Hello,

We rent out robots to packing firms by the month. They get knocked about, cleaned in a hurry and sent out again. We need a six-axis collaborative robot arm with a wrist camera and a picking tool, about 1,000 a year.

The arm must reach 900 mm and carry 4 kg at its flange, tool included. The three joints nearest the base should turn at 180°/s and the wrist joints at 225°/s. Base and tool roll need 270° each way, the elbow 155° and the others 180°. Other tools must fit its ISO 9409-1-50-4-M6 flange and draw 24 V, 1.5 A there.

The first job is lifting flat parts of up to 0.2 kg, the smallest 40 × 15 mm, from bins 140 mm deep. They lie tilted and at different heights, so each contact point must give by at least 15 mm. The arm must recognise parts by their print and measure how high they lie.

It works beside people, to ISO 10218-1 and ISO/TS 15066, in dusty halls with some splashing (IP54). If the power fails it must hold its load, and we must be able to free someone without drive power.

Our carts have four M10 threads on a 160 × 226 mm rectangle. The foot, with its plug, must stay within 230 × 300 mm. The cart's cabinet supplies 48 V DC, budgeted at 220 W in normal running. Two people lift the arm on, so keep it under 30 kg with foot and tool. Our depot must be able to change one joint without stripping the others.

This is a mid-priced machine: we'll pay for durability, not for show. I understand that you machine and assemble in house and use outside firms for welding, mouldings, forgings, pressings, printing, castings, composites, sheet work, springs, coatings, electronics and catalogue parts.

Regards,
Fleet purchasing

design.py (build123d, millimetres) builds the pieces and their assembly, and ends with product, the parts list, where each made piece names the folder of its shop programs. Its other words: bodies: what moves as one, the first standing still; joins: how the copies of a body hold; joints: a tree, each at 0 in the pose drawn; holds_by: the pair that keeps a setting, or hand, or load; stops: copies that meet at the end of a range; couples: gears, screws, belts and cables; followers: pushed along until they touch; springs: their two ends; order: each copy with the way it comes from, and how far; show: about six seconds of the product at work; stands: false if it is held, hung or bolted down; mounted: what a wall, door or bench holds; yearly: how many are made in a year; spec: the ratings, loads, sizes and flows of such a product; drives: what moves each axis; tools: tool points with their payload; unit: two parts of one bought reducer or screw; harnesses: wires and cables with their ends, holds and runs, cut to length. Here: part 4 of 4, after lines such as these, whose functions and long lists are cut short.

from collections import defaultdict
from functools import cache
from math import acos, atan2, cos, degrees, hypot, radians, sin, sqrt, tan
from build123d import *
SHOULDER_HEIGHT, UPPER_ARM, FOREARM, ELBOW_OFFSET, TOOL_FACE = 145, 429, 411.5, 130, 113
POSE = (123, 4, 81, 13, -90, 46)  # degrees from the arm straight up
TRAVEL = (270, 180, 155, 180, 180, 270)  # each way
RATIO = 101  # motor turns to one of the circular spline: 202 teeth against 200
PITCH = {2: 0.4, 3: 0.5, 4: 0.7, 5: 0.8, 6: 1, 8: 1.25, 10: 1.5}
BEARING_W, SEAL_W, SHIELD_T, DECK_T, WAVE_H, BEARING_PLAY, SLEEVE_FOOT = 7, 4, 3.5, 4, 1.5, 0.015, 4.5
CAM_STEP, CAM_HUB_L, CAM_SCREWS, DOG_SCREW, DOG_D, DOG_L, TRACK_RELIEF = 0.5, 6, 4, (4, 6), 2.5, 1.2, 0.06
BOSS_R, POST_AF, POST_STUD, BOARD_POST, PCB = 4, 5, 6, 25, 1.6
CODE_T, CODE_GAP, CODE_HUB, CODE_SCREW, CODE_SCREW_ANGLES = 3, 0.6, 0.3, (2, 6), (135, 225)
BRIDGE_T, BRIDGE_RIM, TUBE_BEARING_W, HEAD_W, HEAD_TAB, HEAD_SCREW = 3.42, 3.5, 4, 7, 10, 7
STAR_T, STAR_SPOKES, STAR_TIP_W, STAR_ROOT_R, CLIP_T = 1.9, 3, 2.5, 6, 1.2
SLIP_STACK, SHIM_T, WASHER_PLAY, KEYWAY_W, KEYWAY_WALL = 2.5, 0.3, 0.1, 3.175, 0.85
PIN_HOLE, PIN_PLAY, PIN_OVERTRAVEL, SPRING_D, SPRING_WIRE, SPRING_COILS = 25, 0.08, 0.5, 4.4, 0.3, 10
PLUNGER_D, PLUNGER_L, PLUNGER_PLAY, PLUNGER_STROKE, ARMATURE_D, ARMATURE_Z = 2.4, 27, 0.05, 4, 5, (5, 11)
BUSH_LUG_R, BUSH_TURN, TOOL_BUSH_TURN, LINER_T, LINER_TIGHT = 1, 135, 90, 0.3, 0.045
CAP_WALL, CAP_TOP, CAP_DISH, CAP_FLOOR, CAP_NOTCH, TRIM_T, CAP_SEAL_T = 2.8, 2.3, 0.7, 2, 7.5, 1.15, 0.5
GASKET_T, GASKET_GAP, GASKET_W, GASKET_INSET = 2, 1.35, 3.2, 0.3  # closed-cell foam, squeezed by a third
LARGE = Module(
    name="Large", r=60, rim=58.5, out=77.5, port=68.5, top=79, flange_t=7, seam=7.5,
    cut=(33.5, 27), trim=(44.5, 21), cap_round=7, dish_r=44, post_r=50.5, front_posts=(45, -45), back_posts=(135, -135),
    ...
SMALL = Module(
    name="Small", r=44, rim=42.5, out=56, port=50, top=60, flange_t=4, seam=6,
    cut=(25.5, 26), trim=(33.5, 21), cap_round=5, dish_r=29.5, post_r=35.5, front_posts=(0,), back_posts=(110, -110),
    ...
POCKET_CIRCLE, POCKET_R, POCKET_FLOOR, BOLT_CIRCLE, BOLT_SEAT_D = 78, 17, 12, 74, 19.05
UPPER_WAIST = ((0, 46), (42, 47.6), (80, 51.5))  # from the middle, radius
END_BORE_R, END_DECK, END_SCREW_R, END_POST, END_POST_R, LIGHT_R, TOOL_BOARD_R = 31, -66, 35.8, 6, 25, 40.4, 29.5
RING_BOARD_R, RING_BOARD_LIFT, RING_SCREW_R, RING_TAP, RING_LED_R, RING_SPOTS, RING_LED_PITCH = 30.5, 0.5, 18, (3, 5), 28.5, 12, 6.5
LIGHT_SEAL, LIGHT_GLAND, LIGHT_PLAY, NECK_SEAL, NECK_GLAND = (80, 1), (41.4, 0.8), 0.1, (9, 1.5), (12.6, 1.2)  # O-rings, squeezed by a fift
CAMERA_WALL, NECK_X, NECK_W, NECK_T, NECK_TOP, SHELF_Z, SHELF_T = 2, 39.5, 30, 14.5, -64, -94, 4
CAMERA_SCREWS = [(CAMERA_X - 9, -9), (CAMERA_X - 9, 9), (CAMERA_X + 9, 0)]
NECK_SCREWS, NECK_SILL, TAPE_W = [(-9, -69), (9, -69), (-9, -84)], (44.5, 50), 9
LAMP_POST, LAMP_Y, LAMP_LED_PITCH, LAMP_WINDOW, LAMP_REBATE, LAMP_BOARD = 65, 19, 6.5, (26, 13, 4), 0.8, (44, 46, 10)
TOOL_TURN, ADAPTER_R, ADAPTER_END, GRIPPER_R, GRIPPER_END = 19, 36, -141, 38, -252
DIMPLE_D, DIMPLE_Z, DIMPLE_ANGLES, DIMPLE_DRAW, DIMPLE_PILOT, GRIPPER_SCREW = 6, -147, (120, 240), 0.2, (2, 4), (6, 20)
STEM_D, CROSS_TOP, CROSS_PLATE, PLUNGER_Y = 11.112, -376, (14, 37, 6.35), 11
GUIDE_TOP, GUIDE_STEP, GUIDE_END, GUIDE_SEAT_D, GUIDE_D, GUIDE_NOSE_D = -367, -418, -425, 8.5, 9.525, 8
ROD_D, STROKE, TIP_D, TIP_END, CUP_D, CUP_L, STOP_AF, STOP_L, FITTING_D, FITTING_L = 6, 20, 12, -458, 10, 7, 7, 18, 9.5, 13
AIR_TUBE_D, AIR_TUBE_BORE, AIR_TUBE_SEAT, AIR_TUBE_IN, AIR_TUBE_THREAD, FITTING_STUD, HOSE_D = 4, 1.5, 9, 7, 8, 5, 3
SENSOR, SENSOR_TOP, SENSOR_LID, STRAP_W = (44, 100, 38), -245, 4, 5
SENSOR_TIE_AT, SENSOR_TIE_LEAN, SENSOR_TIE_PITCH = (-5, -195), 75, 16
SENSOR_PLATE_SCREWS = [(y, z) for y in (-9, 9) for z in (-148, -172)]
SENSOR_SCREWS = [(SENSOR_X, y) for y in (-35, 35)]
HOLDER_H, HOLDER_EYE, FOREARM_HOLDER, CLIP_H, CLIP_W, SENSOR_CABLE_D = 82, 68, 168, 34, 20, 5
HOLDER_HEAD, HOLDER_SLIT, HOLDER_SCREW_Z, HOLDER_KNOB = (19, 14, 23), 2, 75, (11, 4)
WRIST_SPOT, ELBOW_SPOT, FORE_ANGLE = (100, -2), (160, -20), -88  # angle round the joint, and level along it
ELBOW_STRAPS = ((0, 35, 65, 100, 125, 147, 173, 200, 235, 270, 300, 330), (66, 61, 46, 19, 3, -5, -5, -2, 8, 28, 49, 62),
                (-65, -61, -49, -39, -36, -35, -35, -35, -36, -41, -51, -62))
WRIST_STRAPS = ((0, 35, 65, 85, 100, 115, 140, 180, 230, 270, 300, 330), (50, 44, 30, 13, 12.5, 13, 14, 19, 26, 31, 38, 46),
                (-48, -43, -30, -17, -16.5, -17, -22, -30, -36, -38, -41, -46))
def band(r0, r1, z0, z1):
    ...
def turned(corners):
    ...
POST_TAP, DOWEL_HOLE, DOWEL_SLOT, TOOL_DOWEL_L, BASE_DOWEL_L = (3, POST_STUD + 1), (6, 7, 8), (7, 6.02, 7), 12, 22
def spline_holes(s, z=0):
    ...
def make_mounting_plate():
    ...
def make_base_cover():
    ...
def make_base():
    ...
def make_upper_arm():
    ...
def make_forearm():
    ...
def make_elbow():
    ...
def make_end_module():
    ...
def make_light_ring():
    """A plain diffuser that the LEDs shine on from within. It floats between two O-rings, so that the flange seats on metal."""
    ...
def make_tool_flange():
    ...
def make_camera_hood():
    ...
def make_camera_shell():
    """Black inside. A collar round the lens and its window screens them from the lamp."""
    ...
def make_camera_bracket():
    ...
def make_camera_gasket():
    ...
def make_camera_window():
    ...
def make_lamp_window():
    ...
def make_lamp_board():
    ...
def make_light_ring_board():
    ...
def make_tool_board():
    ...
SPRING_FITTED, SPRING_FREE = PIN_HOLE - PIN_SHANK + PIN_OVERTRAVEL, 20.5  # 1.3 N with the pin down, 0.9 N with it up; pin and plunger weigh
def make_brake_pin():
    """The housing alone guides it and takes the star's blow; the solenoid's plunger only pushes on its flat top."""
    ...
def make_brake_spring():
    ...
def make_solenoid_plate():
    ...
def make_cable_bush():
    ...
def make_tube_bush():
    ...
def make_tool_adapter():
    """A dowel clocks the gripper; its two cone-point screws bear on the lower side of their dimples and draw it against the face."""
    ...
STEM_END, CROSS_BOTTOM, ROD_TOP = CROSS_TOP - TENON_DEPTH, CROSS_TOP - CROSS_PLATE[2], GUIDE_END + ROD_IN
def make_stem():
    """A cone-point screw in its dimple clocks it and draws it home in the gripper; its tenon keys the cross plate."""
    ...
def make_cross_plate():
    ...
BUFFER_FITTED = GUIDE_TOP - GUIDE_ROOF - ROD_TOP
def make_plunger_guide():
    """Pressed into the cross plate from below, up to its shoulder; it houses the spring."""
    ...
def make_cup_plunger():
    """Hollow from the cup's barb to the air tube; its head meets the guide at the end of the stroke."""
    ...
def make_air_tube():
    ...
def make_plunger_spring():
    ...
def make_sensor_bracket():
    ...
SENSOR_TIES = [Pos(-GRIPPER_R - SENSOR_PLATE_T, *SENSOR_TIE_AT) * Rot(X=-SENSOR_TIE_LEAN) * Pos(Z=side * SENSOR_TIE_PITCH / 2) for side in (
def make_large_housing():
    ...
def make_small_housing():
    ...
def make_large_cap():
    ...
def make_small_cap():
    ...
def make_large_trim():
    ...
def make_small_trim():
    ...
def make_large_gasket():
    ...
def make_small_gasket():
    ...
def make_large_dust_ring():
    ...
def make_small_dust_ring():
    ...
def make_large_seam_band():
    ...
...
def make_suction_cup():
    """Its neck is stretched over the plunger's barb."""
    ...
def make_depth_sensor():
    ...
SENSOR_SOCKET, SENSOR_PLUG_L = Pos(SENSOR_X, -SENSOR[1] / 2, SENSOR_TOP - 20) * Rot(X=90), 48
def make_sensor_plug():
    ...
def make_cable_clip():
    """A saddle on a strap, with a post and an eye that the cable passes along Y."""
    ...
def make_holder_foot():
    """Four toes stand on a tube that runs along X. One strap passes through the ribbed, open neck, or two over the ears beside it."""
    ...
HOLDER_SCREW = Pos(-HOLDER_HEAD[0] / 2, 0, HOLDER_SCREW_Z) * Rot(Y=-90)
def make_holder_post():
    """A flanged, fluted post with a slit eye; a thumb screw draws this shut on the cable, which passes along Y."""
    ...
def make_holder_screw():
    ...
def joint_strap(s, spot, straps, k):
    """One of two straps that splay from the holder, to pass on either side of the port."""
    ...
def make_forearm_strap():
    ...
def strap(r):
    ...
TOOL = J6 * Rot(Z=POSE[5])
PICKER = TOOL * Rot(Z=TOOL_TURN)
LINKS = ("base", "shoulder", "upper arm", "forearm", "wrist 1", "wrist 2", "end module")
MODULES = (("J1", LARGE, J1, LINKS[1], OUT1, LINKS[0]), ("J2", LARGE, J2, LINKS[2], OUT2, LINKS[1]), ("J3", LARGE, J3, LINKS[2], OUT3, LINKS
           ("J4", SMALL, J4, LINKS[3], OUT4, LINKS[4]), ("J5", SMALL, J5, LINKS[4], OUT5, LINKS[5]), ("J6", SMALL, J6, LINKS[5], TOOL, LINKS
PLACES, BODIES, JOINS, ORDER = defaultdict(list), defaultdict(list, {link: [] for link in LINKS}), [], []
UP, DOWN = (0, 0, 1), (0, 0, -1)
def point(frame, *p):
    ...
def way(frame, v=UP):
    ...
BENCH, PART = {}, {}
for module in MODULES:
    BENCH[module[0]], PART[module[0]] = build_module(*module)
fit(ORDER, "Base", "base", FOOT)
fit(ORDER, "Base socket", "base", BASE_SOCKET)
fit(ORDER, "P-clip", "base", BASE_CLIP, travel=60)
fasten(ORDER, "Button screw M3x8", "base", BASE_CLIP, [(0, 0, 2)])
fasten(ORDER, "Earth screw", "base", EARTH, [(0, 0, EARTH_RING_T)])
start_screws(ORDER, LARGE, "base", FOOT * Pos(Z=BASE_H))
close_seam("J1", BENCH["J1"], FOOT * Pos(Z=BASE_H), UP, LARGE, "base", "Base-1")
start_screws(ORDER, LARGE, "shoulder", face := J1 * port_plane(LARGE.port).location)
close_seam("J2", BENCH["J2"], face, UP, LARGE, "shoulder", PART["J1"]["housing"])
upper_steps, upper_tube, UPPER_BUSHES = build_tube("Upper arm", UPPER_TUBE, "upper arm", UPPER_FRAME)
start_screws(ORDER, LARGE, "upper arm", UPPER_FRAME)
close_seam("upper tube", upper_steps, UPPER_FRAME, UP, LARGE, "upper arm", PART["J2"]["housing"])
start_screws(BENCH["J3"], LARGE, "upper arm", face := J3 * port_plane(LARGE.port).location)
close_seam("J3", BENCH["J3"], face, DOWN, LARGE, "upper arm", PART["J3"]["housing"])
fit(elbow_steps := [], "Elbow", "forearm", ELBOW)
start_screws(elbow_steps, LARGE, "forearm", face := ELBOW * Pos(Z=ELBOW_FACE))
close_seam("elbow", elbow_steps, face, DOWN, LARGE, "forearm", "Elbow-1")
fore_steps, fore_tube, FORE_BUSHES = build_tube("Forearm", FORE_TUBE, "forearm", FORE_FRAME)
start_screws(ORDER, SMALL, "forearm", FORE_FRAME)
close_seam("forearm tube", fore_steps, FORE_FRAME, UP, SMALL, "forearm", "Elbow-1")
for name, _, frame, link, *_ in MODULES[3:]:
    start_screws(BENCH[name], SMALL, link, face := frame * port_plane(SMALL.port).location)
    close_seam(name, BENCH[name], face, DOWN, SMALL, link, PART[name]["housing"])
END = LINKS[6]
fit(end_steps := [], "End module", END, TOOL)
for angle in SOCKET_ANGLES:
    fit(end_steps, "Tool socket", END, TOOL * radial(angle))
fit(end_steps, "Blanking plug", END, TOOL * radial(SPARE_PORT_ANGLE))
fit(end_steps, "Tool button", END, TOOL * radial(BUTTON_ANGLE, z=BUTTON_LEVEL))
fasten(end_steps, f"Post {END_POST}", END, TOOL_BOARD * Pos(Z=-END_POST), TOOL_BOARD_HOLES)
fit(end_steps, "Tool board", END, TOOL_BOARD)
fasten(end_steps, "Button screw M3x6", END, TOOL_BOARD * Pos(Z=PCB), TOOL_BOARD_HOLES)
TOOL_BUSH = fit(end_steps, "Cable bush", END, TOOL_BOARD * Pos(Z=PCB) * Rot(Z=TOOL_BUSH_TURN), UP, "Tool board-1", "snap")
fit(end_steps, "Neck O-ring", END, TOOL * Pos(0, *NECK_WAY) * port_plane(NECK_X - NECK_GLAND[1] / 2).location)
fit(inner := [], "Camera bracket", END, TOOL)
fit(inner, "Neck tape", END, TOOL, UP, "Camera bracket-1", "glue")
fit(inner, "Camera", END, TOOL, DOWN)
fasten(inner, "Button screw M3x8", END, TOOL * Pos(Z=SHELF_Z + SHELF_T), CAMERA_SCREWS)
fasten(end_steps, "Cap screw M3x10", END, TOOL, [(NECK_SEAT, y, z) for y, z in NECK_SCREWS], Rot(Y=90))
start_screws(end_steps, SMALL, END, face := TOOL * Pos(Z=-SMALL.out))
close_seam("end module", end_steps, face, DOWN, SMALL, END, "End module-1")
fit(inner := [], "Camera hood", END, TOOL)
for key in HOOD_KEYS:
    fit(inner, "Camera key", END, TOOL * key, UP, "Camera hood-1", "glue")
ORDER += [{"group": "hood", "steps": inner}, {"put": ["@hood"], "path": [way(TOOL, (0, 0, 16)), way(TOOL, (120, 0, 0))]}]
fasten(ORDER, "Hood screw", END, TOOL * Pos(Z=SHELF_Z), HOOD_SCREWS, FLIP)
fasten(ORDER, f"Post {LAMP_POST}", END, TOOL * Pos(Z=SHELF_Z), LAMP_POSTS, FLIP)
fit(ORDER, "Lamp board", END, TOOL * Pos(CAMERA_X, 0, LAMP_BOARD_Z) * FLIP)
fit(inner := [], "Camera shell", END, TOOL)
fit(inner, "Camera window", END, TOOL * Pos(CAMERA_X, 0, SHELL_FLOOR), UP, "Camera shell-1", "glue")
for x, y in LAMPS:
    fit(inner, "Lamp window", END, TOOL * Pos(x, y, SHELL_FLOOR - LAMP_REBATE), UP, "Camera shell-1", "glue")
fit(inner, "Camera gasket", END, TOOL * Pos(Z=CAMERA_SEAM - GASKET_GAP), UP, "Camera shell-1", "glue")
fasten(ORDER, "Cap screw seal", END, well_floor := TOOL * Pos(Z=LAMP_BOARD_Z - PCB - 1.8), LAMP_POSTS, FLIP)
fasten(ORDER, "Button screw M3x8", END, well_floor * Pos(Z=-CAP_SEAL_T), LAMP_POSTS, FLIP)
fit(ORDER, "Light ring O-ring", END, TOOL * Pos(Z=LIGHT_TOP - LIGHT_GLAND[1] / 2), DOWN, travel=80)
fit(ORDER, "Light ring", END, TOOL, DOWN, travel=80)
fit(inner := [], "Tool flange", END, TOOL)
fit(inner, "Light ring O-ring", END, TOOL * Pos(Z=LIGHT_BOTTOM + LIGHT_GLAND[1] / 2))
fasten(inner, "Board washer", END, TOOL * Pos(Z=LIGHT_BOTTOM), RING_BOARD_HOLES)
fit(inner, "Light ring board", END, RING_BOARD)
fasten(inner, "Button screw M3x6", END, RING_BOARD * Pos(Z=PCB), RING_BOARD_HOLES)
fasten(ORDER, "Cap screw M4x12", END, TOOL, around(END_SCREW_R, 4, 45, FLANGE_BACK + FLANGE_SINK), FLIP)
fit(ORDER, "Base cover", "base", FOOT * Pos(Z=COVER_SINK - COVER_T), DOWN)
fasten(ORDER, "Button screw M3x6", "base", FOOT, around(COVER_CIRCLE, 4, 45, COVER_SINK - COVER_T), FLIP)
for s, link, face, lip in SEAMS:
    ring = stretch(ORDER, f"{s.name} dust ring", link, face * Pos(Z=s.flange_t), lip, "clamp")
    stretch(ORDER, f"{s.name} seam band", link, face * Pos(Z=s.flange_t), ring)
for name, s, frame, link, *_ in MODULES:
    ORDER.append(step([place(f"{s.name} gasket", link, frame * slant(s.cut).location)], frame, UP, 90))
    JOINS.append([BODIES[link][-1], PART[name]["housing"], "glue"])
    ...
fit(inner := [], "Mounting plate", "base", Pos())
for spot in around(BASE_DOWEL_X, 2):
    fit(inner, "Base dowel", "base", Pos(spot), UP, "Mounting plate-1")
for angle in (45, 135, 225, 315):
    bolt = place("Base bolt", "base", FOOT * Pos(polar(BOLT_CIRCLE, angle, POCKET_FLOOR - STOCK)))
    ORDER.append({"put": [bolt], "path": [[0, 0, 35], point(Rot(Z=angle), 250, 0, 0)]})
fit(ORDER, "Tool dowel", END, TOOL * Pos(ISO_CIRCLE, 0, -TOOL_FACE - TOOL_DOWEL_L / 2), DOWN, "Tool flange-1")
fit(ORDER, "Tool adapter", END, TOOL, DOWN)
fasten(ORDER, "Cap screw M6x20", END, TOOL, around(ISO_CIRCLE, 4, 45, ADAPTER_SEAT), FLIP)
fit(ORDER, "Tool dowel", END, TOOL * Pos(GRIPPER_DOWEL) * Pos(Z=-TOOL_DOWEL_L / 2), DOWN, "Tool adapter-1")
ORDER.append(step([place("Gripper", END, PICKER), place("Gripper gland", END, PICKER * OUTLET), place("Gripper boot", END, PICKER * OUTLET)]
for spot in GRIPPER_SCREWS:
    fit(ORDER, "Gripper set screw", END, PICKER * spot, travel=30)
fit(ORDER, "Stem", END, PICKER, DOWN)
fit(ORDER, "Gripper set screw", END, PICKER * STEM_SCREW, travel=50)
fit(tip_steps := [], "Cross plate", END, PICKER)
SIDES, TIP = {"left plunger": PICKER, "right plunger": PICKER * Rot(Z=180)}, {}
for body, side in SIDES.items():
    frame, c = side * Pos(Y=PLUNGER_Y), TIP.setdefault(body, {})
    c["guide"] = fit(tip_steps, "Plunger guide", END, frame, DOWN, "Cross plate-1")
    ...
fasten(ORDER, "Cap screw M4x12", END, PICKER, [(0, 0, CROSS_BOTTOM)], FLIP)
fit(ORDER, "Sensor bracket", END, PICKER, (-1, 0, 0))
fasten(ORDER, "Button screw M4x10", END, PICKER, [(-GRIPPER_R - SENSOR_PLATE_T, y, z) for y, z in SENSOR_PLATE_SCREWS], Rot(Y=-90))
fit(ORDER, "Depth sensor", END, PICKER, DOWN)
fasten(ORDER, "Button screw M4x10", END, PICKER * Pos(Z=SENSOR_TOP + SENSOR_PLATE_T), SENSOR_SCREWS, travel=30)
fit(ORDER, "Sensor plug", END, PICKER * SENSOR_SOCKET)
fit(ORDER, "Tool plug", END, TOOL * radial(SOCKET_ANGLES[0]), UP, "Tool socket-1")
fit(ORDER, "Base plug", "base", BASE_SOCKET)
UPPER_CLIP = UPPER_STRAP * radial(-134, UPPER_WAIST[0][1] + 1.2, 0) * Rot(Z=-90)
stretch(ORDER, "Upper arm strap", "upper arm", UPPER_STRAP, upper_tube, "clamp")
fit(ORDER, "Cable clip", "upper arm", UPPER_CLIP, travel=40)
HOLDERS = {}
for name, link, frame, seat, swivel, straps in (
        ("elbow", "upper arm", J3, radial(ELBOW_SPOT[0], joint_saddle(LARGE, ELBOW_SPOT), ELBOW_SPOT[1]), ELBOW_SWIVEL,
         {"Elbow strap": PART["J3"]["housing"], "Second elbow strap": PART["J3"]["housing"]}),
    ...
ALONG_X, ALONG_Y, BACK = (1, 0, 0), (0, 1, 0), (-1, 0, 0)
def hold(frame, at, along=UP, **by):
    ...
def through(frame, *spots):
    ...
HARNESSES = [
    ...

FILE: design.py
    # one loop serves J4, J5 and J6; past the open end the cable lies loose and pays out
    {"name": "Sensor cable",
     "ends": {"plug": {"on": "Depth sensor-1", "drawn": "Sensor plug-1", "by": "M12 8", "at": point(PICKER * SENSOR_SOCKET, 0, 0, SENSOR_PLUG_L), "out": way(PICKER * SENSOR_SOCKET)},
              "box": {"by": "open", "at": [-170, 235, 3], "out": [1, 0, 0]}},
     "holds": {**{name: hold(PICKER * tie, (-2.7, 0, 0), tie="Sensor bracket-1") for name, tie in zip(("lower tie", "bracket"), SENSOR_TIES)},
               **{name: hold(head, (0, 0, HOLDER_EYE), ALONG_Y, by=copy) for name, (head, copy) in HOLDERS.items()},
               "upper arm": hold(UPPER_CLIP, (0, 0, CLIP_H - 10), ALONG_Y, by="Cable clip-1")},
     "runs": [["plug", 185, *through(PICKER, (-70, -130, -252), (-64, -104, -228), (-52, -50, -210)), "lower tie", SENSOR_TIE_PITCH, "bracket",
               850, *through(PICKER, (-65, 32, -184), (-120, 25, -170), (-200, -50, -115), (-250, -85, -45), (-255, -90, 25), (-225, -90, 80), (-175, -100, 115), (-120, -125, 115)),
               "wrist", 215, "forearm", 485, [-108, -35, 700], [-104, 10, 610], [-96, 50, 595], [-84, 78, 665], "elbow", 430, [-15, 185, 670], [8, 175, 590], [8, 135, 490],
               "upper arm", 560, [10, 130, 215], [5, 190, 70], [-70, 232, 10], "box"]],
     "cables": [{"kind": "Cat6 black robot cable", "d": SENSOR_CABLE_D, "from": "plug", "to": "box", "amps": 0.2}]},
]


# ================================================================ list of pieces
DARK, DARK_PLASTIC, TUBE_GREY, SILVER = "#535459 paint", "#535459 plastic", "#5f6167 paint", "#b9bcc2 paint"
SCREWS = {"Code ring screw": ("ISO4026", *CODE_SCREW), "Cap screw": ("ISO7380", 3, 6), "Button screw M3x6": ("ISO7380", 3, 6), "Button screw M3x8": ("ISO7380", 3, 8),
          "Button screw M4x10": ("ISO7380", 4, 10), "Cap screw M3x10": ("ISO4762", 3, 10), "Cap screw M4x12": ("ISO4762", 4, 12), "Cap screw M6x20": ("ISO4762", 6, 20),
          "Hood screw": ("TAPPING", 2.9, 13), "Base bolt": ("ISO4762", 10, 25),
          "Earth screw": ("ISO7380", 4, 8)}
GRIPPER = "electric vacuum gripper with pump, release valve and cable, two ports for 3 mm hose, 24 V 0.6 A, 12 l/min, -80 kPa"
HOLDER = f"strap-on swivel cable clip with its rubber straps, {HOLDER_H} high, for {SENSOR_CABLE_D} mm"


def made(name, material, finish, **more):
    return {name: {"folder": name.lower().replace(" ", "_"), "material": material, "finish": finish, **more}}


def bought(what, material, finish, grams, *threads, **more):
    return {"bought": what, "material": material, "finish": finish, "grams": grams, **({"threads": list(threads)} if threads else {}), **more}


def standard(kind, d, length):
    return {"bought": f"{kind} {'M' * (kind != 'TAPPING')}{d}x{length}"}


def thread(d, frame, z0, z1, male=False, pitch=None):
    return {"male": male, "d": d, "pitch": pitch or PITCH[d], "from": point(frame, 0, 0, z0), "to": point(frame, 0, 0, z1)}


def module_pieces(s, torque, grams):
    motor = f"frameless servo motor {2 * s.stator_r} x {s.stack}, 48 V, {torque} N m at {s.amps} A"
    gear = f"strain wave gear set, hollow hat type, size {s.gear}, 100:1" + f", high-torque, {s.rated} N m mean" * (s is LARGE)
    rollers = f"crossed roller bearing for size {s.gear}, {2 * s.gear_r} outside, sealed, with a centring recess"
    encoder = f"dual magnetic ring encoder {2 * s.code_r} mm, 5 V with 3.3 V signals, absolute, 17 and 20 bit, multi-turn by a Wiegand counter"
    thin = "thin-section ball bearing {} x {} x {}, shielded".format(*s.tube_bearing, TUBE_BEARING_W)
    shaft, steel, (seam_d, seam_l) = round(2 * s.shaft_r), "bearing steel 100Cr6", s.seam_screw
    ring_threads = lambda bore: [thread(CODE_SCREW[0], spot, s.code_r - bore / 2, 0) for spot in code_screws(bore)]
    parts = {
        "stator": bought(motor, "copper", "copper", grams["stator"]),
        "rotor": bought(motor, "steel C45", "steel", grams["rotor"]),
        "wave generator": bought(gear, steel, "steel", grams["cam"]),
        "flexspline": bought(gear, "alloy steel 42CrMo4", "steel", grams["flexspline"]),
        "circular spline": bought(gear, "ductile iron", "blackened steel", grams["spline"]),
        "crossed roller inner ring": bought(rollers, steel, "steel", grams["inner"], *[thread(s.spline_screw[0], Pos(p), 0, 10) for p in spline_holes(s, s.spline_top)]),
        "crossed roller outer ring": bought(rollers, steel, "steel", grams["outer"]),
        "bearing inner ring": {"bought": f"BEARING {s.bearing}"},
        "bearing outer ring": {"bought": f"BEARING {s.bearing}"},
        "bearing wave spring": bought(f"wave spring for a {2 * s.bearing_r:g} bore, free height 3, {s.preload} N at {WAVE_H}", "spring steel", "steel", 2),
        "tube bearing inner ring": bought(thin, steel, "steel", 1.5),
        "tube bearing outer ring": bought(thin, steel, "steel", 2.5),
        "tube liner": bought(f"thin-wall PTFE sleeve {s.tube_bore} x {LINER_T}, cut to length", "PTFE", "white plastic", grams["liner"]),
        "bore circlip": bought(f"two-turn spiral circlip without lugs for the DIN 472 groove, {2 * s.bearing_r:g} x {s.bore_clip[1]}, {s.bore_clip[2]} wide", "spring steel",
                               "blackened steel", 3, flexible=True),
        "shield O-ring": {"bought": f"ORING {2 * s.shield_r - 2:g}x1"},
        "motor seal": bought(f"shaft lip seal {shaft} x {2 * s.seal_r} x {SEAL_W} NBR", "rubber NBR", "black rubber", 2),
        "output seal": bought(f"shaft lip seal {shaft - 1} x {2 * s.seal_r} x {SEAL_W} NBR", "rubber NBR", "black rubber", 2),
        "brake disc spring": bought("slip clutch disc spring {} x {} x {}, free height {}, {} N at {:g}".format(*s.disc, s.disc_free, s.disc_newtons, s.disc_fitted),
                                    "spring steel", "steel", grams["disc"]),
        "brake shim": bought(f"shim ring DIN 988 {shaft} x {2 * s.star_r:g} x {SHIM_T}, chosen from 0.1 to 0.5", "spring steel", "steel", grams["shim"]),
        "circlip": bought(f"circlip DIN 471 {shaft} x {CLIP_T}", "spring steel", "blackened steel", 2, flexible=True),
        "motor code ring": bought(encoder + ", motor ring", "stainless steel 430", "blackened steel", grams["code"], *ring_threads(shaft)),
        "output code ring": bought(encoder + ", output ring", "stainless steel 430", "blackened steel", grams["code"], *ring_threads(s.tube_bearing[0])),
        "encoder read head": bought(encoder + ", read head", "FR4", "#1c4f9c plastic", 1.5),
        "shield screw": standard("ISO10642", *s.shield_screw),
        "cam screw": standard("ISO4762", *s.cam_screw),
        "gear screw": standard("ISO4762", *s.gear_screw),
        "flange screw": standard("ISO4762", *s.spline_screw),
        "seam screw": bought("hexagon screw M{} x {}, 10.9, with captive hardened washer {} x {}".format(*s.seam_screw, *s.seam_washer), "bolt steel 23MnB4", "zinc steel",
                             grams["seam"], thread(seam_d, Pos(), 0, s.seam_washer[1] - seam_l, True)),
    }
    return {
        **{f"{s.name} {name}": part for name, part in parts.items()},
        **made(f"{s.name} housing", "aluminium A356", DARK),
        **made(f"{s.name} cap", "PC-ABS", DARK_PLASTIC),
        **made(f"{s.name} trim", "ABS", SILVER),
        **made(f"{s.name} gasket", "foam", "#4a4b4f rubber"),
        **made(f"{s.name} dust ring", "acetal (POM)", "white plastic", flexible=True),
        **made(f"{s.name} seam band", "rubber NBR", "black rubber"),
        **made(f"{s.name} output flange", "aluminium 6061-T6", "aluminium"),
        **made(f"{s.name} bearing shield", "aluminium 6061-T6", "aluminium"),
        **made(f"{s.name} motor shaft", "alloy steel 42CrMo4", "steel"),
        **made(f"{s.name} cable tube", "stainless steel 304", "stainless steel"),
        **made(f"{s.name} encoder bridge", "aluminium 6061-T6", "aluminium"),
        **made(f"{s.name} brake collar", "phosphor bronze", "bronze"),
        **made(f"{s.name} brake star", "spring steel", "blackened steel"),
        **made(f"{s.name} brake washer", "phosphor bronze", "bronze"),
        **made(f"{s.name} cam hub", "steel C45", "steel"),
        **made(f"{s.name} seam key", "steel C45", "blackened steel"),
        **made(f"{s.name} drive board", "FR4", "green plastic"),
        **made(f"{s.name} tube bracket", "stainless spring steel 301", "stainless steel", flexible=True),
    }


SOLENOID = "tubular push solenoid 11 x 16, 96 ohm, 2 N at 4 mm stroke on a 48 V pulse, 1.5 W held"
PIECES = {
    **made("Mounting plate", "aluminium 6061-T6", "aluminium"),
    **made("Base", "aluminium A356", SILVER),
    **made("Base cover", "aluminium 5052-H32", "aluminium"),
    **made("Upper arm", "aluminium A356", TUBE_GREY),
    **made("Elbow", "aluminium A356", SILVER),
    **made("Forearm", "aluminium A356", TUBE_GREY),
    **made("Brake pin", "bolt steel 23MnB4", "steel"),
    **made("Brake spring", "spring steel", "steel"),
    **made("Solenoid plate", "steel DC01", "zinc steel"),
    **made("Cable bush", "PA6", "white plastic"),
    **made("Tube bush", "PA6", "white plastic"),
    **made("End module", "aluminium 6061-T6", "aluminium"),
    **made("Light ring", "PC", "#a9c6e8 plastic"),
    **made("Light ring board", "FR4", "white plastic"),
    **made("Tool flange", "aluminium 6061-T6", "aluminium"),
    **made("Tool board", "FR4", "green plastic"),
    **made("Camera bracket", "aluminium 6063-T6", "aluminium"),
    **made("Camera hood", "PC-ABS", SILVER),
    **made("Camera shell", "PC-ABS", SILVER, inside="black plastic"),
    **made("Camera gasket", "foam", "#8d9096 rubber"),
    **made("Camera window", "acrylic", "clear"),
    **made("Lamp window", "acrylic", "clear"),
    **made("Lamp board", "FR4", "white plastic"),
    **made("Tool adapter", "aluminium 6061-T6", "aluminium"),
    **made("Stem", "stainless steel 303", "steel"),
    **made("Cross plate", "aluminium 6061-T6", "aluminium"),
    **made("Plunger guide", "brass C360", "nickel"),
    **made("Cup plunger", "stainless steel 303", "stainless steel"),
    **made("Air tube", "stainless steel 304", "stainless steel"),
    **made("Plunger spring", "spring steel", "steel"),
    **made("Sensor bracket", "aluminium 5052-H32", "#e4e3dd paint"),
    **module_pieces(LARGE, 1.45, dict(stator=520, rotor=140, cam=150, flexspline=110, spline=185, inner=440, outer=490, code=23, seam=4.6, disc=2.8, shim=1.1, liner=4)),
    **module_pieces(SMALL, 0.54, dict(stator=140, rotor=33, cam=47, flexspline=50, spline=65, inner=175, outer=215, code=17, seam=1.2, disc=1.1, shim=0.7, liner=2.5)),
    **{name: standard(*size) for name, size in SCREWS.items()},
    **{f"Post {length}": bought(f"hexagon spacer M3 x {length}, male-female", "brass C360", "nickel", round(0.17 * length + 0.3, 1),
                                thread(3, Pos(), 0, -POST_STUD, True), thread(3, Pos(), length, length - min(8, length - 1)))
       for length in (BOARD_POST, SMALL.cap_post, END_POST, LAMP_POST)},
    "Solenoid": bought(SOLENOID, "steel C45", "zinc steel", 10, thread(6, Pos(), 0, -6, True, 0.75)),
    "Solenoid plunger": bought(SOLENOID, "steel C45", "steel", 1.7),
    "Solenoid nut": {"bought": "ISO4035 M6x0.75"},
    "Cap screw seal": {"bought": "NYLON M3", "finish": "black plastic"},
    "Board washer": {"bought": "NYLON M3"},
    "Light ring O-ring": {"bought": "ORING {}x{}".format(*LIGHT_SEAL)},
    "Neck O-ring": {"bought": "ORING {}x{}".format(*NECK_SEAL)},
    "Neck tape": bought(f"self-adhesive closed-cell foam sealing tape {TAPE_W} x {GASKET_T}", "foam", "#8d9096 rubber", 0.3),
    "Base socket": bought("M23 hybrid panel socket, 2 x 28 A + earth + 10 x 2 A, IP67", "brass C360", "nickel", 55, thread(20, Pos(), 0, -12, True, 1.5), thread(23, Pos(), 6, 18, True, 1)),
    "Base plug": bought("M23 hybrid cable plug, 2 x 28 A + earth + 10 x 2 A", "zinc", "black plastic", 80, thread(23, Pos(), 9, 18, False, 1)),
    "P-clip": bought("nylon P-clip for 4.8 mm, M3", "PA6", "white plastic", 0.5),
    "Tool socket": bought("M8 panel socket, 30 V 1.5 A, IP67", "brass C360", "nickel", 5, thread(8, Pos(), 0, -SOCKET_L, True, 1)),
    "Blanking plug": bought("hexagon blanking plug M8 x 1", "PA6", "black plastic", 0.7, thread(8, Pos(), 0, -SOCKET_L, True, 1)),
    "Tool button": bought("push button 8 mm, 24 V 0.1 A, IP65", "stainless steel 304", "stainless steel", 5, thread(8, Pos(), 0, -SOCKET_L, True, 1)),
    "Tool plug": bought("M8 angled snap-in plug, 4 pins", "TPU", "#2f7d5b plastic", 6),
    "Camera key": bought("sealed push button 9 mm, 24 V 50 mA", "PC", "#d6d8dc plastic", 1),
    "Camera": bought("USB colour camera, 5 megapixels, autofocus lens, 5 V 1.5 W", "aluminium 6061-T6", "black paint", 70,
                     *[thread(3, Pos(x, y, SHELF_Z), 0, -6) for x, y in CAMERA_SCREWS]),
    "Tool dowel": {"bought": f"ISO2338 {DOWEL_HOLE[0]}x{TOOL_DOWEL_L}"},
    "Base dowel": {"bought": f"ISO2338 {DOWEL_HOLE[0]}x{BASE_DOWEL_L}"},
    "Cam set screw": bought("dog-point set screw M{} x {}, ISO 4028".format(*DOG_SCREW), "alloy steel 42CrMo4", "blackened steel", 0.4,
                            thread(DOG_SCREW[0], Pos(), DOG_SCREW[1] - DOG_L, 0, True)),
    "Gripper set screw": bought("cone-point set screw M{} x {}, ISO 4027".format(*GRIPPER_SCREW), "alloy steel 42CrMo4", "blackened steel", 3,
                                thread(GRIPPER_SCREW[0], Pos(), 0, GRIPPER_SCREW[0] / 2 - GRIPPER_SCREW[1], True)),
    "Gripper": bought(GRIPPER, "aluminium 6061-T6", "#c9c8c4 paint", 700, *[thread(GRIPPER_SCREW[0], spot, 1, -18) for spot in (*GRIPPER_SCREWS, STEM_SCREW)],
                      *[thread(4, Pos(-GRIPPER_R, y, z) * Rot(Y=90), 0, 9) for y, z in SENSOR_PLATE_SCREWS], thread(8, OUTLET, 0, -SOCKET_L - 1, False, 1)),
    "Gripper gland": bought(GRIPPER, "brass C360", "nickel", 8, thread(8, Pos(), 0, -SOCKET_L, True, 1)),
    "Gripper boot": bought(GRIPPER, "TPU", "black plastic", 2),
    "Plunger stop": bought(f"hexagon spacer M{AIR_TUBE_D} x {STOP_L}, threaded through", "brass C360", "nickel", 4.5, thread(AIR_TUBE_D, Pos(), 0, STOP_L)),
    "Hose fitting": bought(f"straight push-in fitting M{AIR_TUBE_D} for {HOSE_D} mm hose", "brass C360", "black plastic", 3, thread(AIR_TUBE_D, Pos(), 0, -FITTING_STUD, True)),
    "Suction cup": bought(f"flat suction cup {CUP_D} mm, NBR, 4 N at -60 kPa", "rubber NBR", "black rubber", 0.3),
    "Depth sensor": bought("stereo depth sensor, Ethernet powered, 6 W", "aluminium 6061-T6", "#a9abb0 paint", 260,
                           *[thread(4, Pos(x, y, SENSOR_TOP), 0, -9) for x, y in SENSOR_SCREWS], thread(12, SENSOR_SOCKET, 0, -8, False, 1)),
    "Sensor plug": bought("M12 X-coded plug, 8 pins", "zinc", "nickel", 30, thread(12, Pos(), 0, -7, True, 1)),
    "Upper arm strap": bought("strap-on cable clip, 34 high", "rubber EPDM", "black rubber", 2),
    "Forearm strap": bought(HOLDER, "rubber EPDM", "black rubber", 2),
    "Wrist strap": bought(HOLDER, "rubber EPDM", "black rubber", 2),
    "Second wrist strap": bought(HOLDER, "rubber EPDM", "black rubber", 2),
    "Elbow strap": bought(HOLDER, "rubber EPDM", "black rubber", 2),
    "Second elbow strap": bought(HOLDER, "rubber EPDM", "black rubber", 2),
    "Holder foot": bought(HOLDER, "PA6", "black plastic", 8),
    "Holder post": bought(HOLDER, "PA6", "black plastic", 26, thread(3, HOLDER_SCREW, -(HOLDER_HEAD[0] + HOLDER_SLIT) / 2, -HOLDER_HEAD[0])),
    "Holder screw": bought(HOLDER, "steel C45", "blackened steel", 3, thread(3, Pos(), 0, -HOLDER_HEAD[0], True)),
    "Cable clip": bought("strap-on cable clip, 34 high", "PA6", "black plastic", 8),
}
PIECES["Cap screw"]["finish"] = PIECES["Button screw M4x10"]["finish"] = "blackened steel"
PIECES["Base bolt"]["finish"] = "zinc steel"


def copies(name, piece):
    return [piece.moved(frame) for frame in PLACES[name]]


if __name__ == "__main__":
    assembly = Compound(children=[
        *copies("Mounting plate", make_mounting_plate()),  # Mounting plate
        *copies("Base", make_base()),  # Base
        *copies("Base cover", make_base_cover()),  # Base cover
        *copies("Upper arm", make_upper_arm()),  # Upper arm
        *copies("Elbow", make_elbow()),  # Elbow
        *copies("Forearm", make_forearm()),  # Forearm
        *copies("Brake pin", make_brake_pin()),  # Brake pin
        *copies("Brake spring", make_brake_spring()),  # Brake spring
        *copies("Solenoid plate", make_solenoid_plate()),  # Solenoid plate
        *copies("Cable bush", make_cable_bush()),  # Cable bush
        *copies("Tube bush", make_tube_bush()),  # Tube bush
        *copies("End module", make_end_module()),  # End module
        *copies("Light ring", make_light_ring()),  # Light ring

        *copies("Light ring board", make_light_ring_board()),  # Light ring board
        *copies("Tool flange", make_tool_flange()),  # Tool flange
        *copies("Tool board", make_tool_board()),  # Tool board
        *copies("Camera bracket", make_camera_bracket()),  # Camera bracket
        *copies("Camera hood", make_camera_hood()),  # Camera hood
        *copies("Camera shell", make_camera_shell()),  # Camera shell
        *copies("Camera gasket", make_camera_gasket()),  # Camera gasket
        *copies("Camera window", make_camera_window()),  # Camera window
        *copies("Lamp window", make_lamp_window()),  # Lamp window
        *copies("Lamp board", make_lamp_board()),  # Lamp board
        *copies("Tool adapter", make_tool_adapter()),  # Tool adapter
        *copies("Stem", make_stem()),  # Stem
        *copies("Cross plate", make_cross_plate()),  # Cross plate
        *copies("Plunger guide", make_plunger_guide()),  # Plunger guide
        *copies("Cup plunger", make_cup_plunger()),  # Cup plunger
        *copies("Air tube", make_air_tube()),  # Air tube
        *copies("Plunger spring", make_plunger_spring()),  # Plunger spring
        *copies("Sensor bracket", make_sensor_bracket()),  # Sensor bracket
        *copies("Large housing", make_large_housing()),  # Large housing
        *copies("Small housing", make_small_housing()),  # Small housing
        *copies("Large cap", make_large_cap()),  # Large cap
        *copies("Small cap", make_small_cap()),  # Small cap
        *copies("Large trim", make_large_trim()),  # Large trim
        *copies("Small trim", make_small_trim()),  # Small trim
        *copies("Large gasket", make_large_gasket()),  # Large gasket
        *copies("Small gasket", make_small_gasket()),  # Small gasket
        *copies("Large dust ring", make_large_dust_ring()),  # Large dust ring
        *copies("Small dust ring", make_small_dust_ring()),  # Small dust ring
        *copies("Large seam band", make_large_seam_band()),  # Large seam band
        *copies("Small seam band", make_small_seam_band()),  # Small seam band
        *copies("Large output flange", make_large_output_flange()),  # Large output flange
        *copies("Small output flange", make_small_output_flange()),  # Small output flange
        *copies("Large bearing shield", make_large_bearing_shield()),  # Large bearing shield
        *copies("Small bearing shield", make_small_bearing_shield()),  # Small bearing shield
        *copies("Large motor shaft", make_large_motor_shaft()),  # Large motor shaft
        *copies("Small motor shaft", make_small_motor_shaft()),  # Small motor shaft
        *copies("Large cable tube", make_large_cable_tube()),  # Large cable tube
        *copies("Small cable tube", make_small_cable_tube()),  # Small cable tube
        *copies("Large encoder bridge", make_large_encoder_bridge()),  # Large encoder bridge
        *copies("Small encoder bridge", make_small_encoder_bridge()),  # Small encoder bridge
        *copies("Large brake collar", make_large_brake_collar()),  # Large brake collar
        *copies("Small brake collar", make_small_brake_collar()),  # Small brake collar
        *copies("Large brake star", make_large_brake_star()),  # Large brake star
        *copies("Small brake star", make_small_brake_star()),  # Small brake star
        *copies("Large brake washer", make_large_brake_washer()),  # Large brake washer
        *copies("Small brake washer", make_small_brake_washer()),  # Small brake washer
        *copies("Large cam hub", make_large_cam_hub()),  # Large cam hub
        *copies("Small cam hub", make_small_cam_hub()),  # Small cam hub
        *copies("Large seam key", make_large_seam_key()),  # Large seam key
        *copies("Small seam key", make_small_seam_key()),  # Small seam key
        *copies("Large drive board", make_large_drive_board()),  # Large drive board
        *copies("Small drive board", make_small_drive_board()),  # Small drive board
        *copies("Large tube bracket", make_large_tube_bracket()),  # Large tube bracket
        *copies("Small tube bracket", make_small_tube_bracket()),  # Small tube bracket
        *copies("Large stator", stator(LARGE)),  # Large stator
        *copies("Small stator", stator(SMALL)),  # Small stator
        *copies("Large rotor", rotor(LARGE)),  # Large rotor
        *copies("Small rotor", rotor(SMALL)),  # Small rotor
        *copies("Large wave generator", wave_generator(LARGE)),  # Large wave generator
        *copies("Small wave generator", wave_generator(SMALL)),  # Small wave generator
        *copies("Large flexspline", flexspline(LARGE)),  # Large flexspline
        *copies("Small flexspline", flexspline(SMALL)),  # Small flexspline
        *copies("Large circular spline", circular_spline(LARGE)),  # Large circular spline
        *copies("Small circular spline", circular_spline(SMALL)),  # Small circular spline
        *copies("Large crossed roller inner ring", roller_inner(LARGE)),  # Large crossed roller inner ring
        *copies("Small crossed roller inner ring", roller_inner(SMALL)),  # Small crossed roller inner ring
        *copies("Large crossed roller outer ring", roller_outer(LARGE)),  # Large crossed roller outer ring
        *copies("Small crossed roller outer ring", roller_outer(SMALL)),  # Small crossed roller outer ring
        *copies("Large bearing inner ring", ball_inner(*LARGE.motor_bearing)),  # Large bearing inner ring
        *copies("Small bearing inner ring", ball_inner(*SMALL.motor_bearing)),  # Small bearing inner ring
        *copies("Large bearing outer ring", ball_outer(*LARGE.motor_bearing)),  # Large bearing outer ring
        *copies("Small bearing outer ring", ball_outer(*SMALL.motor_bearing)),  # Small bearing outer ring
        *copies("Large bearing wave spring", turned(band(LARGE.bearing_r - 2.6, LARGE.bearing_r - 0.2, 0, WAVE_H))),  # Large bearing wave spring
        *copies("Small bearing wave spring", turned(band(SMALL.bearing_r - 2.6, SMALL.bearing_r - 0.2, 0, WAVE_H))),  # Small bearing wave spring
        *copies("Large tube bearing inner ring", ball_inner(*LARGE.tube_bearing, TUBE_BEARING_W)),  # Large tube bearing inner ring
        *copies("Small tube bearing inner ring", ball_inner(*SMALL.tube_bearing, TUBE_BEARING_W)),  # Small tube bearing inner ring
        *copies("Large tube bearing outer ring", ball_outer(*LARGE.tube_bearing, TUBE_BEARING_W)),  # Large tube bearing outer ring
        *copies("Small tube bearing outer ring", ball_outer(*SMALL.tube_bearing, TUBE_BEARING_W)),  # Small tube bearing outer ring
        *copies("Large bore circlip", bore_circlip(LARGE)),  # Large bore circlip
        *copies("Small bore circlip", bore_circlip(SMALL)),  # Small bore circlip
        *copies("Large shield O-ring", o_ring(2 * LARGE.shield_r - 2, 1)),  # Large shield O-ring
        *copies("Small shield O-ring", o_ring(2 * SMALL.shield_r - 2, 1)),  # Small shield O-ring
        *copies("Large tube liner", tube_liner(LARGE)),  # Large tube liner
        *copies("Small tube liner", tube_liner(SMALL)),  # Small tube liner
        *copies("Large motor seal", lip_seal(LARGE, LARGE.shaft_r)),  # Large motor seal
        *copies("Small motor seal", lip_seal(SMALL, SMALL.shaft_r)),  # Small motor seal
        *copies("Large output seal", lip_seal(LARGE, LARGE.shaft_r - 0.5)),  # Large output seal
        *copies("Small output seal", lip_seal(SMALL, SMALL.shaft_r - 0.5)),  # Small output seal
        *copies("Large brake disc spring", disc_spring(LARGE)),  # Large brake disc spring
        *copies("Small brake disc spring", disc_spring(SMALL)),  # Small brake disc spring
        *copies("Large brake shim", brake_shim(LARGE)),  # Large brake shim
        *copies("Small brake shim", brake_shim(SMALL)),  # Small brake shim
        *copies("Large circlip", circlip(LARGE)),  # Large circlip
        *copies("Small circlip", circlip(SMALL)),  # Small circlip
        *copies("Large motor code ring", code_ring(LARGE, 2 * LARGE.shaft_r)),  # Large motor code ring
        *copies("Small motor code ring", code_ring(SMALL, 2 * SMALL.shaft_r)),  # Small motor code ring
        *copies("Large output code ring", code_ring(LARGE, LARGE.tube_bearing[0], CODE_HUB)),  # Large output code ring
        *copies("Small output code ring", code_ring(SMALL, SMALL.tube_bearing[0], CODE_HUB)),  # Small output code ring
        *copies("Large encoder read head", read_head(LARGE)),  # Large encoder read head
        *copies("Small encoder read head", read_head(SMALL)),  # Small encoder read head
        *copies("Large gear screw", screw("ISO4762", *LARGE.gear_screw)),  # Large gear screw
        *copies("Small gear screw", screw("ISO4762", *SMALL.gear_screw)),  # Small gear screw
        *copies("Large flange screw", screw("ISO4762", *LARGE.spline_screw)),  # Large flange screw
        *copies("Small flange screw", screw("ISO4762", *SMALL.spline_screw)),  # Small flange screw
        *copies("Large seam screw", seam_screw(LARGE)),  # Large seam screw
        *copies("Small seam screw", seam_screw(SMALL)),  # Small seam screw
        *copies("Large cam screw", screw("ISO4762", *LARGE.cam_screw)),  # Large cam screw
        *copies("Small cam screw", screw("ISO4762", *SMALL.cam_screw)),  # Small cam screw
        *copies("Solenoid", make_solenoid()),  # Solenoid
        *copies("Solenoid plunger", make_solenoid_plunger()),  # Solenoid plunger
        *copies("Solenoid nut", make_solenoid_nut()),  # Solenoid nut
        *copies("Cap screw seal", turned(band(1.6, 3.5, 0, CAP_SEAL_T))),  # Cap screw seal
        *copies("Board washer", turned(band(1.6, 3.5, 0, RING_BOARD_LIFT))),  # Board washer
        *copies("Light ring O-ring", o_ring(*LIGHT_SEAL)),  # Light ring O-ring
        *copies("Neck O-ring", o_ring(*NECK_SEAL)),  # Neck O-ring
        *copies("Neck tape", make_neck_tape()),  # Neck tape
        *copies("Base socket", make_base_socket()),  # Base socket
        *copies("Base plug", make_base_plug()),  # Base plug
        *copies("P-clip", make_p_clip()),  # P-clip
        *copies("Tool socket", make_tool_socket()),  # Tool socket
        *copies("Blanking plug", make_blanking_plug()),  # Blanking plug
        *copies("Tool button", make_tool_button()),  # Tool button
        *copies("Tool plug", make_tool_plug()),  # Tool plug
        *copies("Camera key", make_camera_key()),  # Camera key
        *copies("Camera", make_camera()),  # Camera
        *copies("Gripper", make_gripper()),  # Gripper
        *copies("Gripper gland", make_gripper_gland()),  # Gripper gland
        *copies("Gripper boot", make_gripper_boot()),  # Gripper boot
        *copies("Plunger stop", make_plunger_stop()),  # Plunger stop
        *copies("Hose fitting", make_hose_fitting()),  # Hose fitting
        *copies("Suction cup", make_suction_cup()),  # Suction cup
        *copies("Depth sensor", make_depth_sensor()),  # Depth sensor
        *copies("Sensor plug", make_sensor_plug()),  # Sensor plug
        *copies("Wrist strap", joint_strap(SMALL, WRIST_SPOT, WRIST_STRAPS, 1)),  # Wrist strap
        *copies("Second wrist strap", joint_strap(SMALL, WRIST_SPOT, WRIST_STRAPS, 2)),  # Second wrist strap
        *copies("Elbow strap", joint_strap(LARGE, ELBOW_SPOT, ELBOW_STRAPS, 1)),  # Elbow strap
        *copies("Second elbow strap", joint_strap(LARGE, ELBOW_SPOT, ELBOW_STRAPS, 2)),  # Second elbow strap
        *copies("Upper arm strap", strap(UPPER_WAIST[0][1])),  # Upper arm strap
        *copies("Forearm strap", make_forearm_strap()),  # Forearm strap
        *copies("Holder foot", make_holder_foot()),  # Holder foot
        *copies("Holder post", make_holder_post()),  # Holder post
        *copies("Holder screw", make_holder_screw()),  # Holder screw
        *copies("Cable clip", make_cable_clip()),  # Cable clip
        *copies("Tool dowel", dowel(TOOL_DOWEL_L)),  # Tool dowel
        *copies("Base dowel", dowel(BASE_DOWEL_L)),  # Base dowel
        *copies("Post 25", post(BOARD_POST)),  # Post 25
        *copies("Post 15", post(SMALL.cap_post)),  # Post 15
        *copies("Post 6", post(END_POST)),  # Post 6
        *copies("Post 65", post(LAMP_POST)),  # Post 65
        *copies("Cam set screw", make_cam_set_screw()),  # Cam set screw
        *copies("Code ring screw", screw(*SCREWS["Code ring screw"])),  # Code ring screw
        *copies("Large shield screw", screw("ISO10642", *LARGE.shield_screw)),  # Large shield screw
        *copies("Small shield screw", screw("ISO10642", *SMALL.shield_screw)),  # Small shield screw
        *copies("Cap screw", screw(*SCREWS["Cap screw"])),  # Cap screw
        *copies("Button screw M3x6", screw(*SCREWS["Button screw M3x6"])),  # Button screw M3x6
        *copies("Button screw M3x8", screw(*SCREWS["Button screw M3x8"])),  # Button screw M3x8
        *copies("Button screw M4x10", screw(*SCREWS["Button screw M4x10"])),  # Button screw M4x10
        *copies("Cap screw M3x10", screw(*SCREWS["Cap screw M3x10"])),  # Cap screw M3x10
        *copies("Cap screw M4x12", screw(*SCREWS["Cap screw M4x12"])),  # Cap screw M4x12
        *copies("Cap screw M6x20", screw(*SCREWS["Cap screw M6x20"])),  # Cap screw M6x20
        *copies("Gripper set screw", make_gripper_set_screw()),  # Gripper set screw
        *copies("Hood screw", screw(*SCREWS["Hood screw"])),  # Hood screw
        *copies("Earth screw", screw(*SCREWS["Earth screw"])),  # Earth screw
        *copies("Base bolt", screw(*SCREWS["Base bolt"])),  # Base bolt
    ])

product = {
    "name": "Six-axis collaborative robot arm, 900 mm, with wrist camera",
    "yearly": 1000,
    "pieces": PIECES,
    "bodies": BODIES,
    "joins": JOINS,
    "joints": [
        *[{"name": name, "type": "hinge", "on": LINKS[k], "moves": LINKS[k + 1], "at": point(frame, 0, 0, 0), "axis": way(frame, DOWN if name == "J3" else UP),
           "range": [-TRAVEL[k] - POSE[k], TRAVEL[k] - POSE[k]]} for k, (name, _, frame, *_) in enumerate(MODULES)],
        *[{"name": f"{name} rotor", "type": "hinge", "on": link, "moves": f"{name} rotor", "at": point(frame, 0, 0, 0), "axis": way(frame)} for name, _, frame, link, *_ in MODULES],
        # the star slips on its shaft when the pin catches it at speed
        *[{"name": f"{name} brake slip", "type": "hinge", "on": f"{name} rotor", "moves": f"{name} brake slip", "at": point(frame, 0, 0, s.star_z), "axis": way(frame),
           "holds_by": [PART[name]["washer"], PART[name]["star"]]} for name, s, frame, *_ in MODULES],
        # without current the spring lifts the pin's head between the star's spokes
        *[{"name": f"{name} {what}", "type": "slide", "on": link, "moves": f"{name} {what}", "at": point(frame, -s.pin_r, 0, s.pin_seat), "axis": way(frame), "range": [0, stroke]}
          for name, s, frame, link, *_ in MODULES for what, stroke in (("plunger", PLUNGER_STROKE), ("brake pin", round(s.pin_lift, 2)))],
        # each cup gives way by itself when it lands on the work
        *[{"name": body, "type": "slide", "on": END, "moves": body, "at": point(side, 0, PLUNGER_Y, GUIDE_END), "axis": way(side), "range": [0, STROKE]} for body, side in SIDES.items()],
    ],
    "stops": [{"joint": body, "at": end, "between": [c[what], c["guide"]]} for body, c in TIP.items() for end, what in ((0, "stop"), (STROKE, "plunger"))]
    + [{"joint": f"{name} plunger", "at": end, "between": [c["plunger"], c["solenoid"]]} for name, c in PART.items() for end in (0, PLUNGER_STROKE)]
    + [{"joint": f"{name} brake pin", "at": round(s.pin_lift, 2), "between": [PART[name]["pin"], PART[name]["solenoid"]]} for name, s, *_ in MODULES],
    "followers": [{"joint": f"{name} brake pin", "between": [c["pin"], c["plunger"]], "toward": 1} for name, c in PART.items()],
    "springs": [{"copy": PART[name]["spring"], "from": [link, point(frame, -s.pin_r, 0, s.pin_seat - PIN_HOLE)],
                 "to": [f"{name} brake pin", point(frame, -s.pin_r, 0, s.pin_seat - PIN_HOLE + SPRING_FITTED)]} for name, s, frame, link, *_ in MODULES]
    + [{"copy": TIP[body]["spring"], "from": [END, point(side, 0, PLUNGER_Y, ROD_TOP + BUFFER_FITTED)], "to": [body, point(side, 0, PLUNGER_Y, ROD_TOP)]} for body, side in SIDES.items()],
    "couples": [
        *[{"follows": f"{name} rotor", "drive": name, "ratio": -RATIO if s is LARGE else RATIO, "between": [PART[name]["cam"], PART[name]["spline"]], "unit": True}
          for name, s, *_ in MODULES],
    ],
    "drives": [
        # rated is the gears' limit for mean torque; peak is what the motors give through them at peak current
        *[{"joint": name, "by": [PART[name]["stator"], PART[name]["rotor"]], "rated": s.rated, "peak": s.peak, "speed": s.speed, "brake": True} for name, s, *_ in MODULES],
    ],
    "tools": [{"on": "Tool flange-1", "at": point(TOOL, 0, 0, -TOOL_FACE), "payload_kg": 4}],
    "harnesses": HARNESSES,
    "order": ORDER,
    "show": [
        {"move": {"J1": 35, "J2": 15, "J3": -12, "J4": 27, "J5": 25, "J6": -40}, "seconds": 1},
        {"move": {"J1": 65, "J2": -25, "J3": -8, "J4": -17, "J5": 0, "J6": -90}, "seconds": 1.3},
        {"move": {"J3": -6, "J4": -19, "left plunger": 16, "right plunger": 12}, "seconds": 0.4},
        {"move": {"J3": -8, "J4": -17, "left plunger": 0, "right plunger": 0}, "seconds": 0.4},
        {"move": {"J1": 35, "J2": 5, "J3": -30, "J4": 5, "J5": -30, "J6": 45}, "seconds": 1.5},
        {"move": {"J1": 0, "J2": 0, "J3": 0, "J4": 0, "J5": 0, "J6": 0}, "seconds": 1.4},
    ],
    "stands": False,
    "mounted": ["Mounting plate-1"],
    "spec": {"grams": 26200, "volts": 48, "watts": 220, "ip": 54, "mates": [["Tool flange-1", "PCD 50"], ["Base-1", f"PCD {2 * BOLT_CIRCLE}"]]},
}
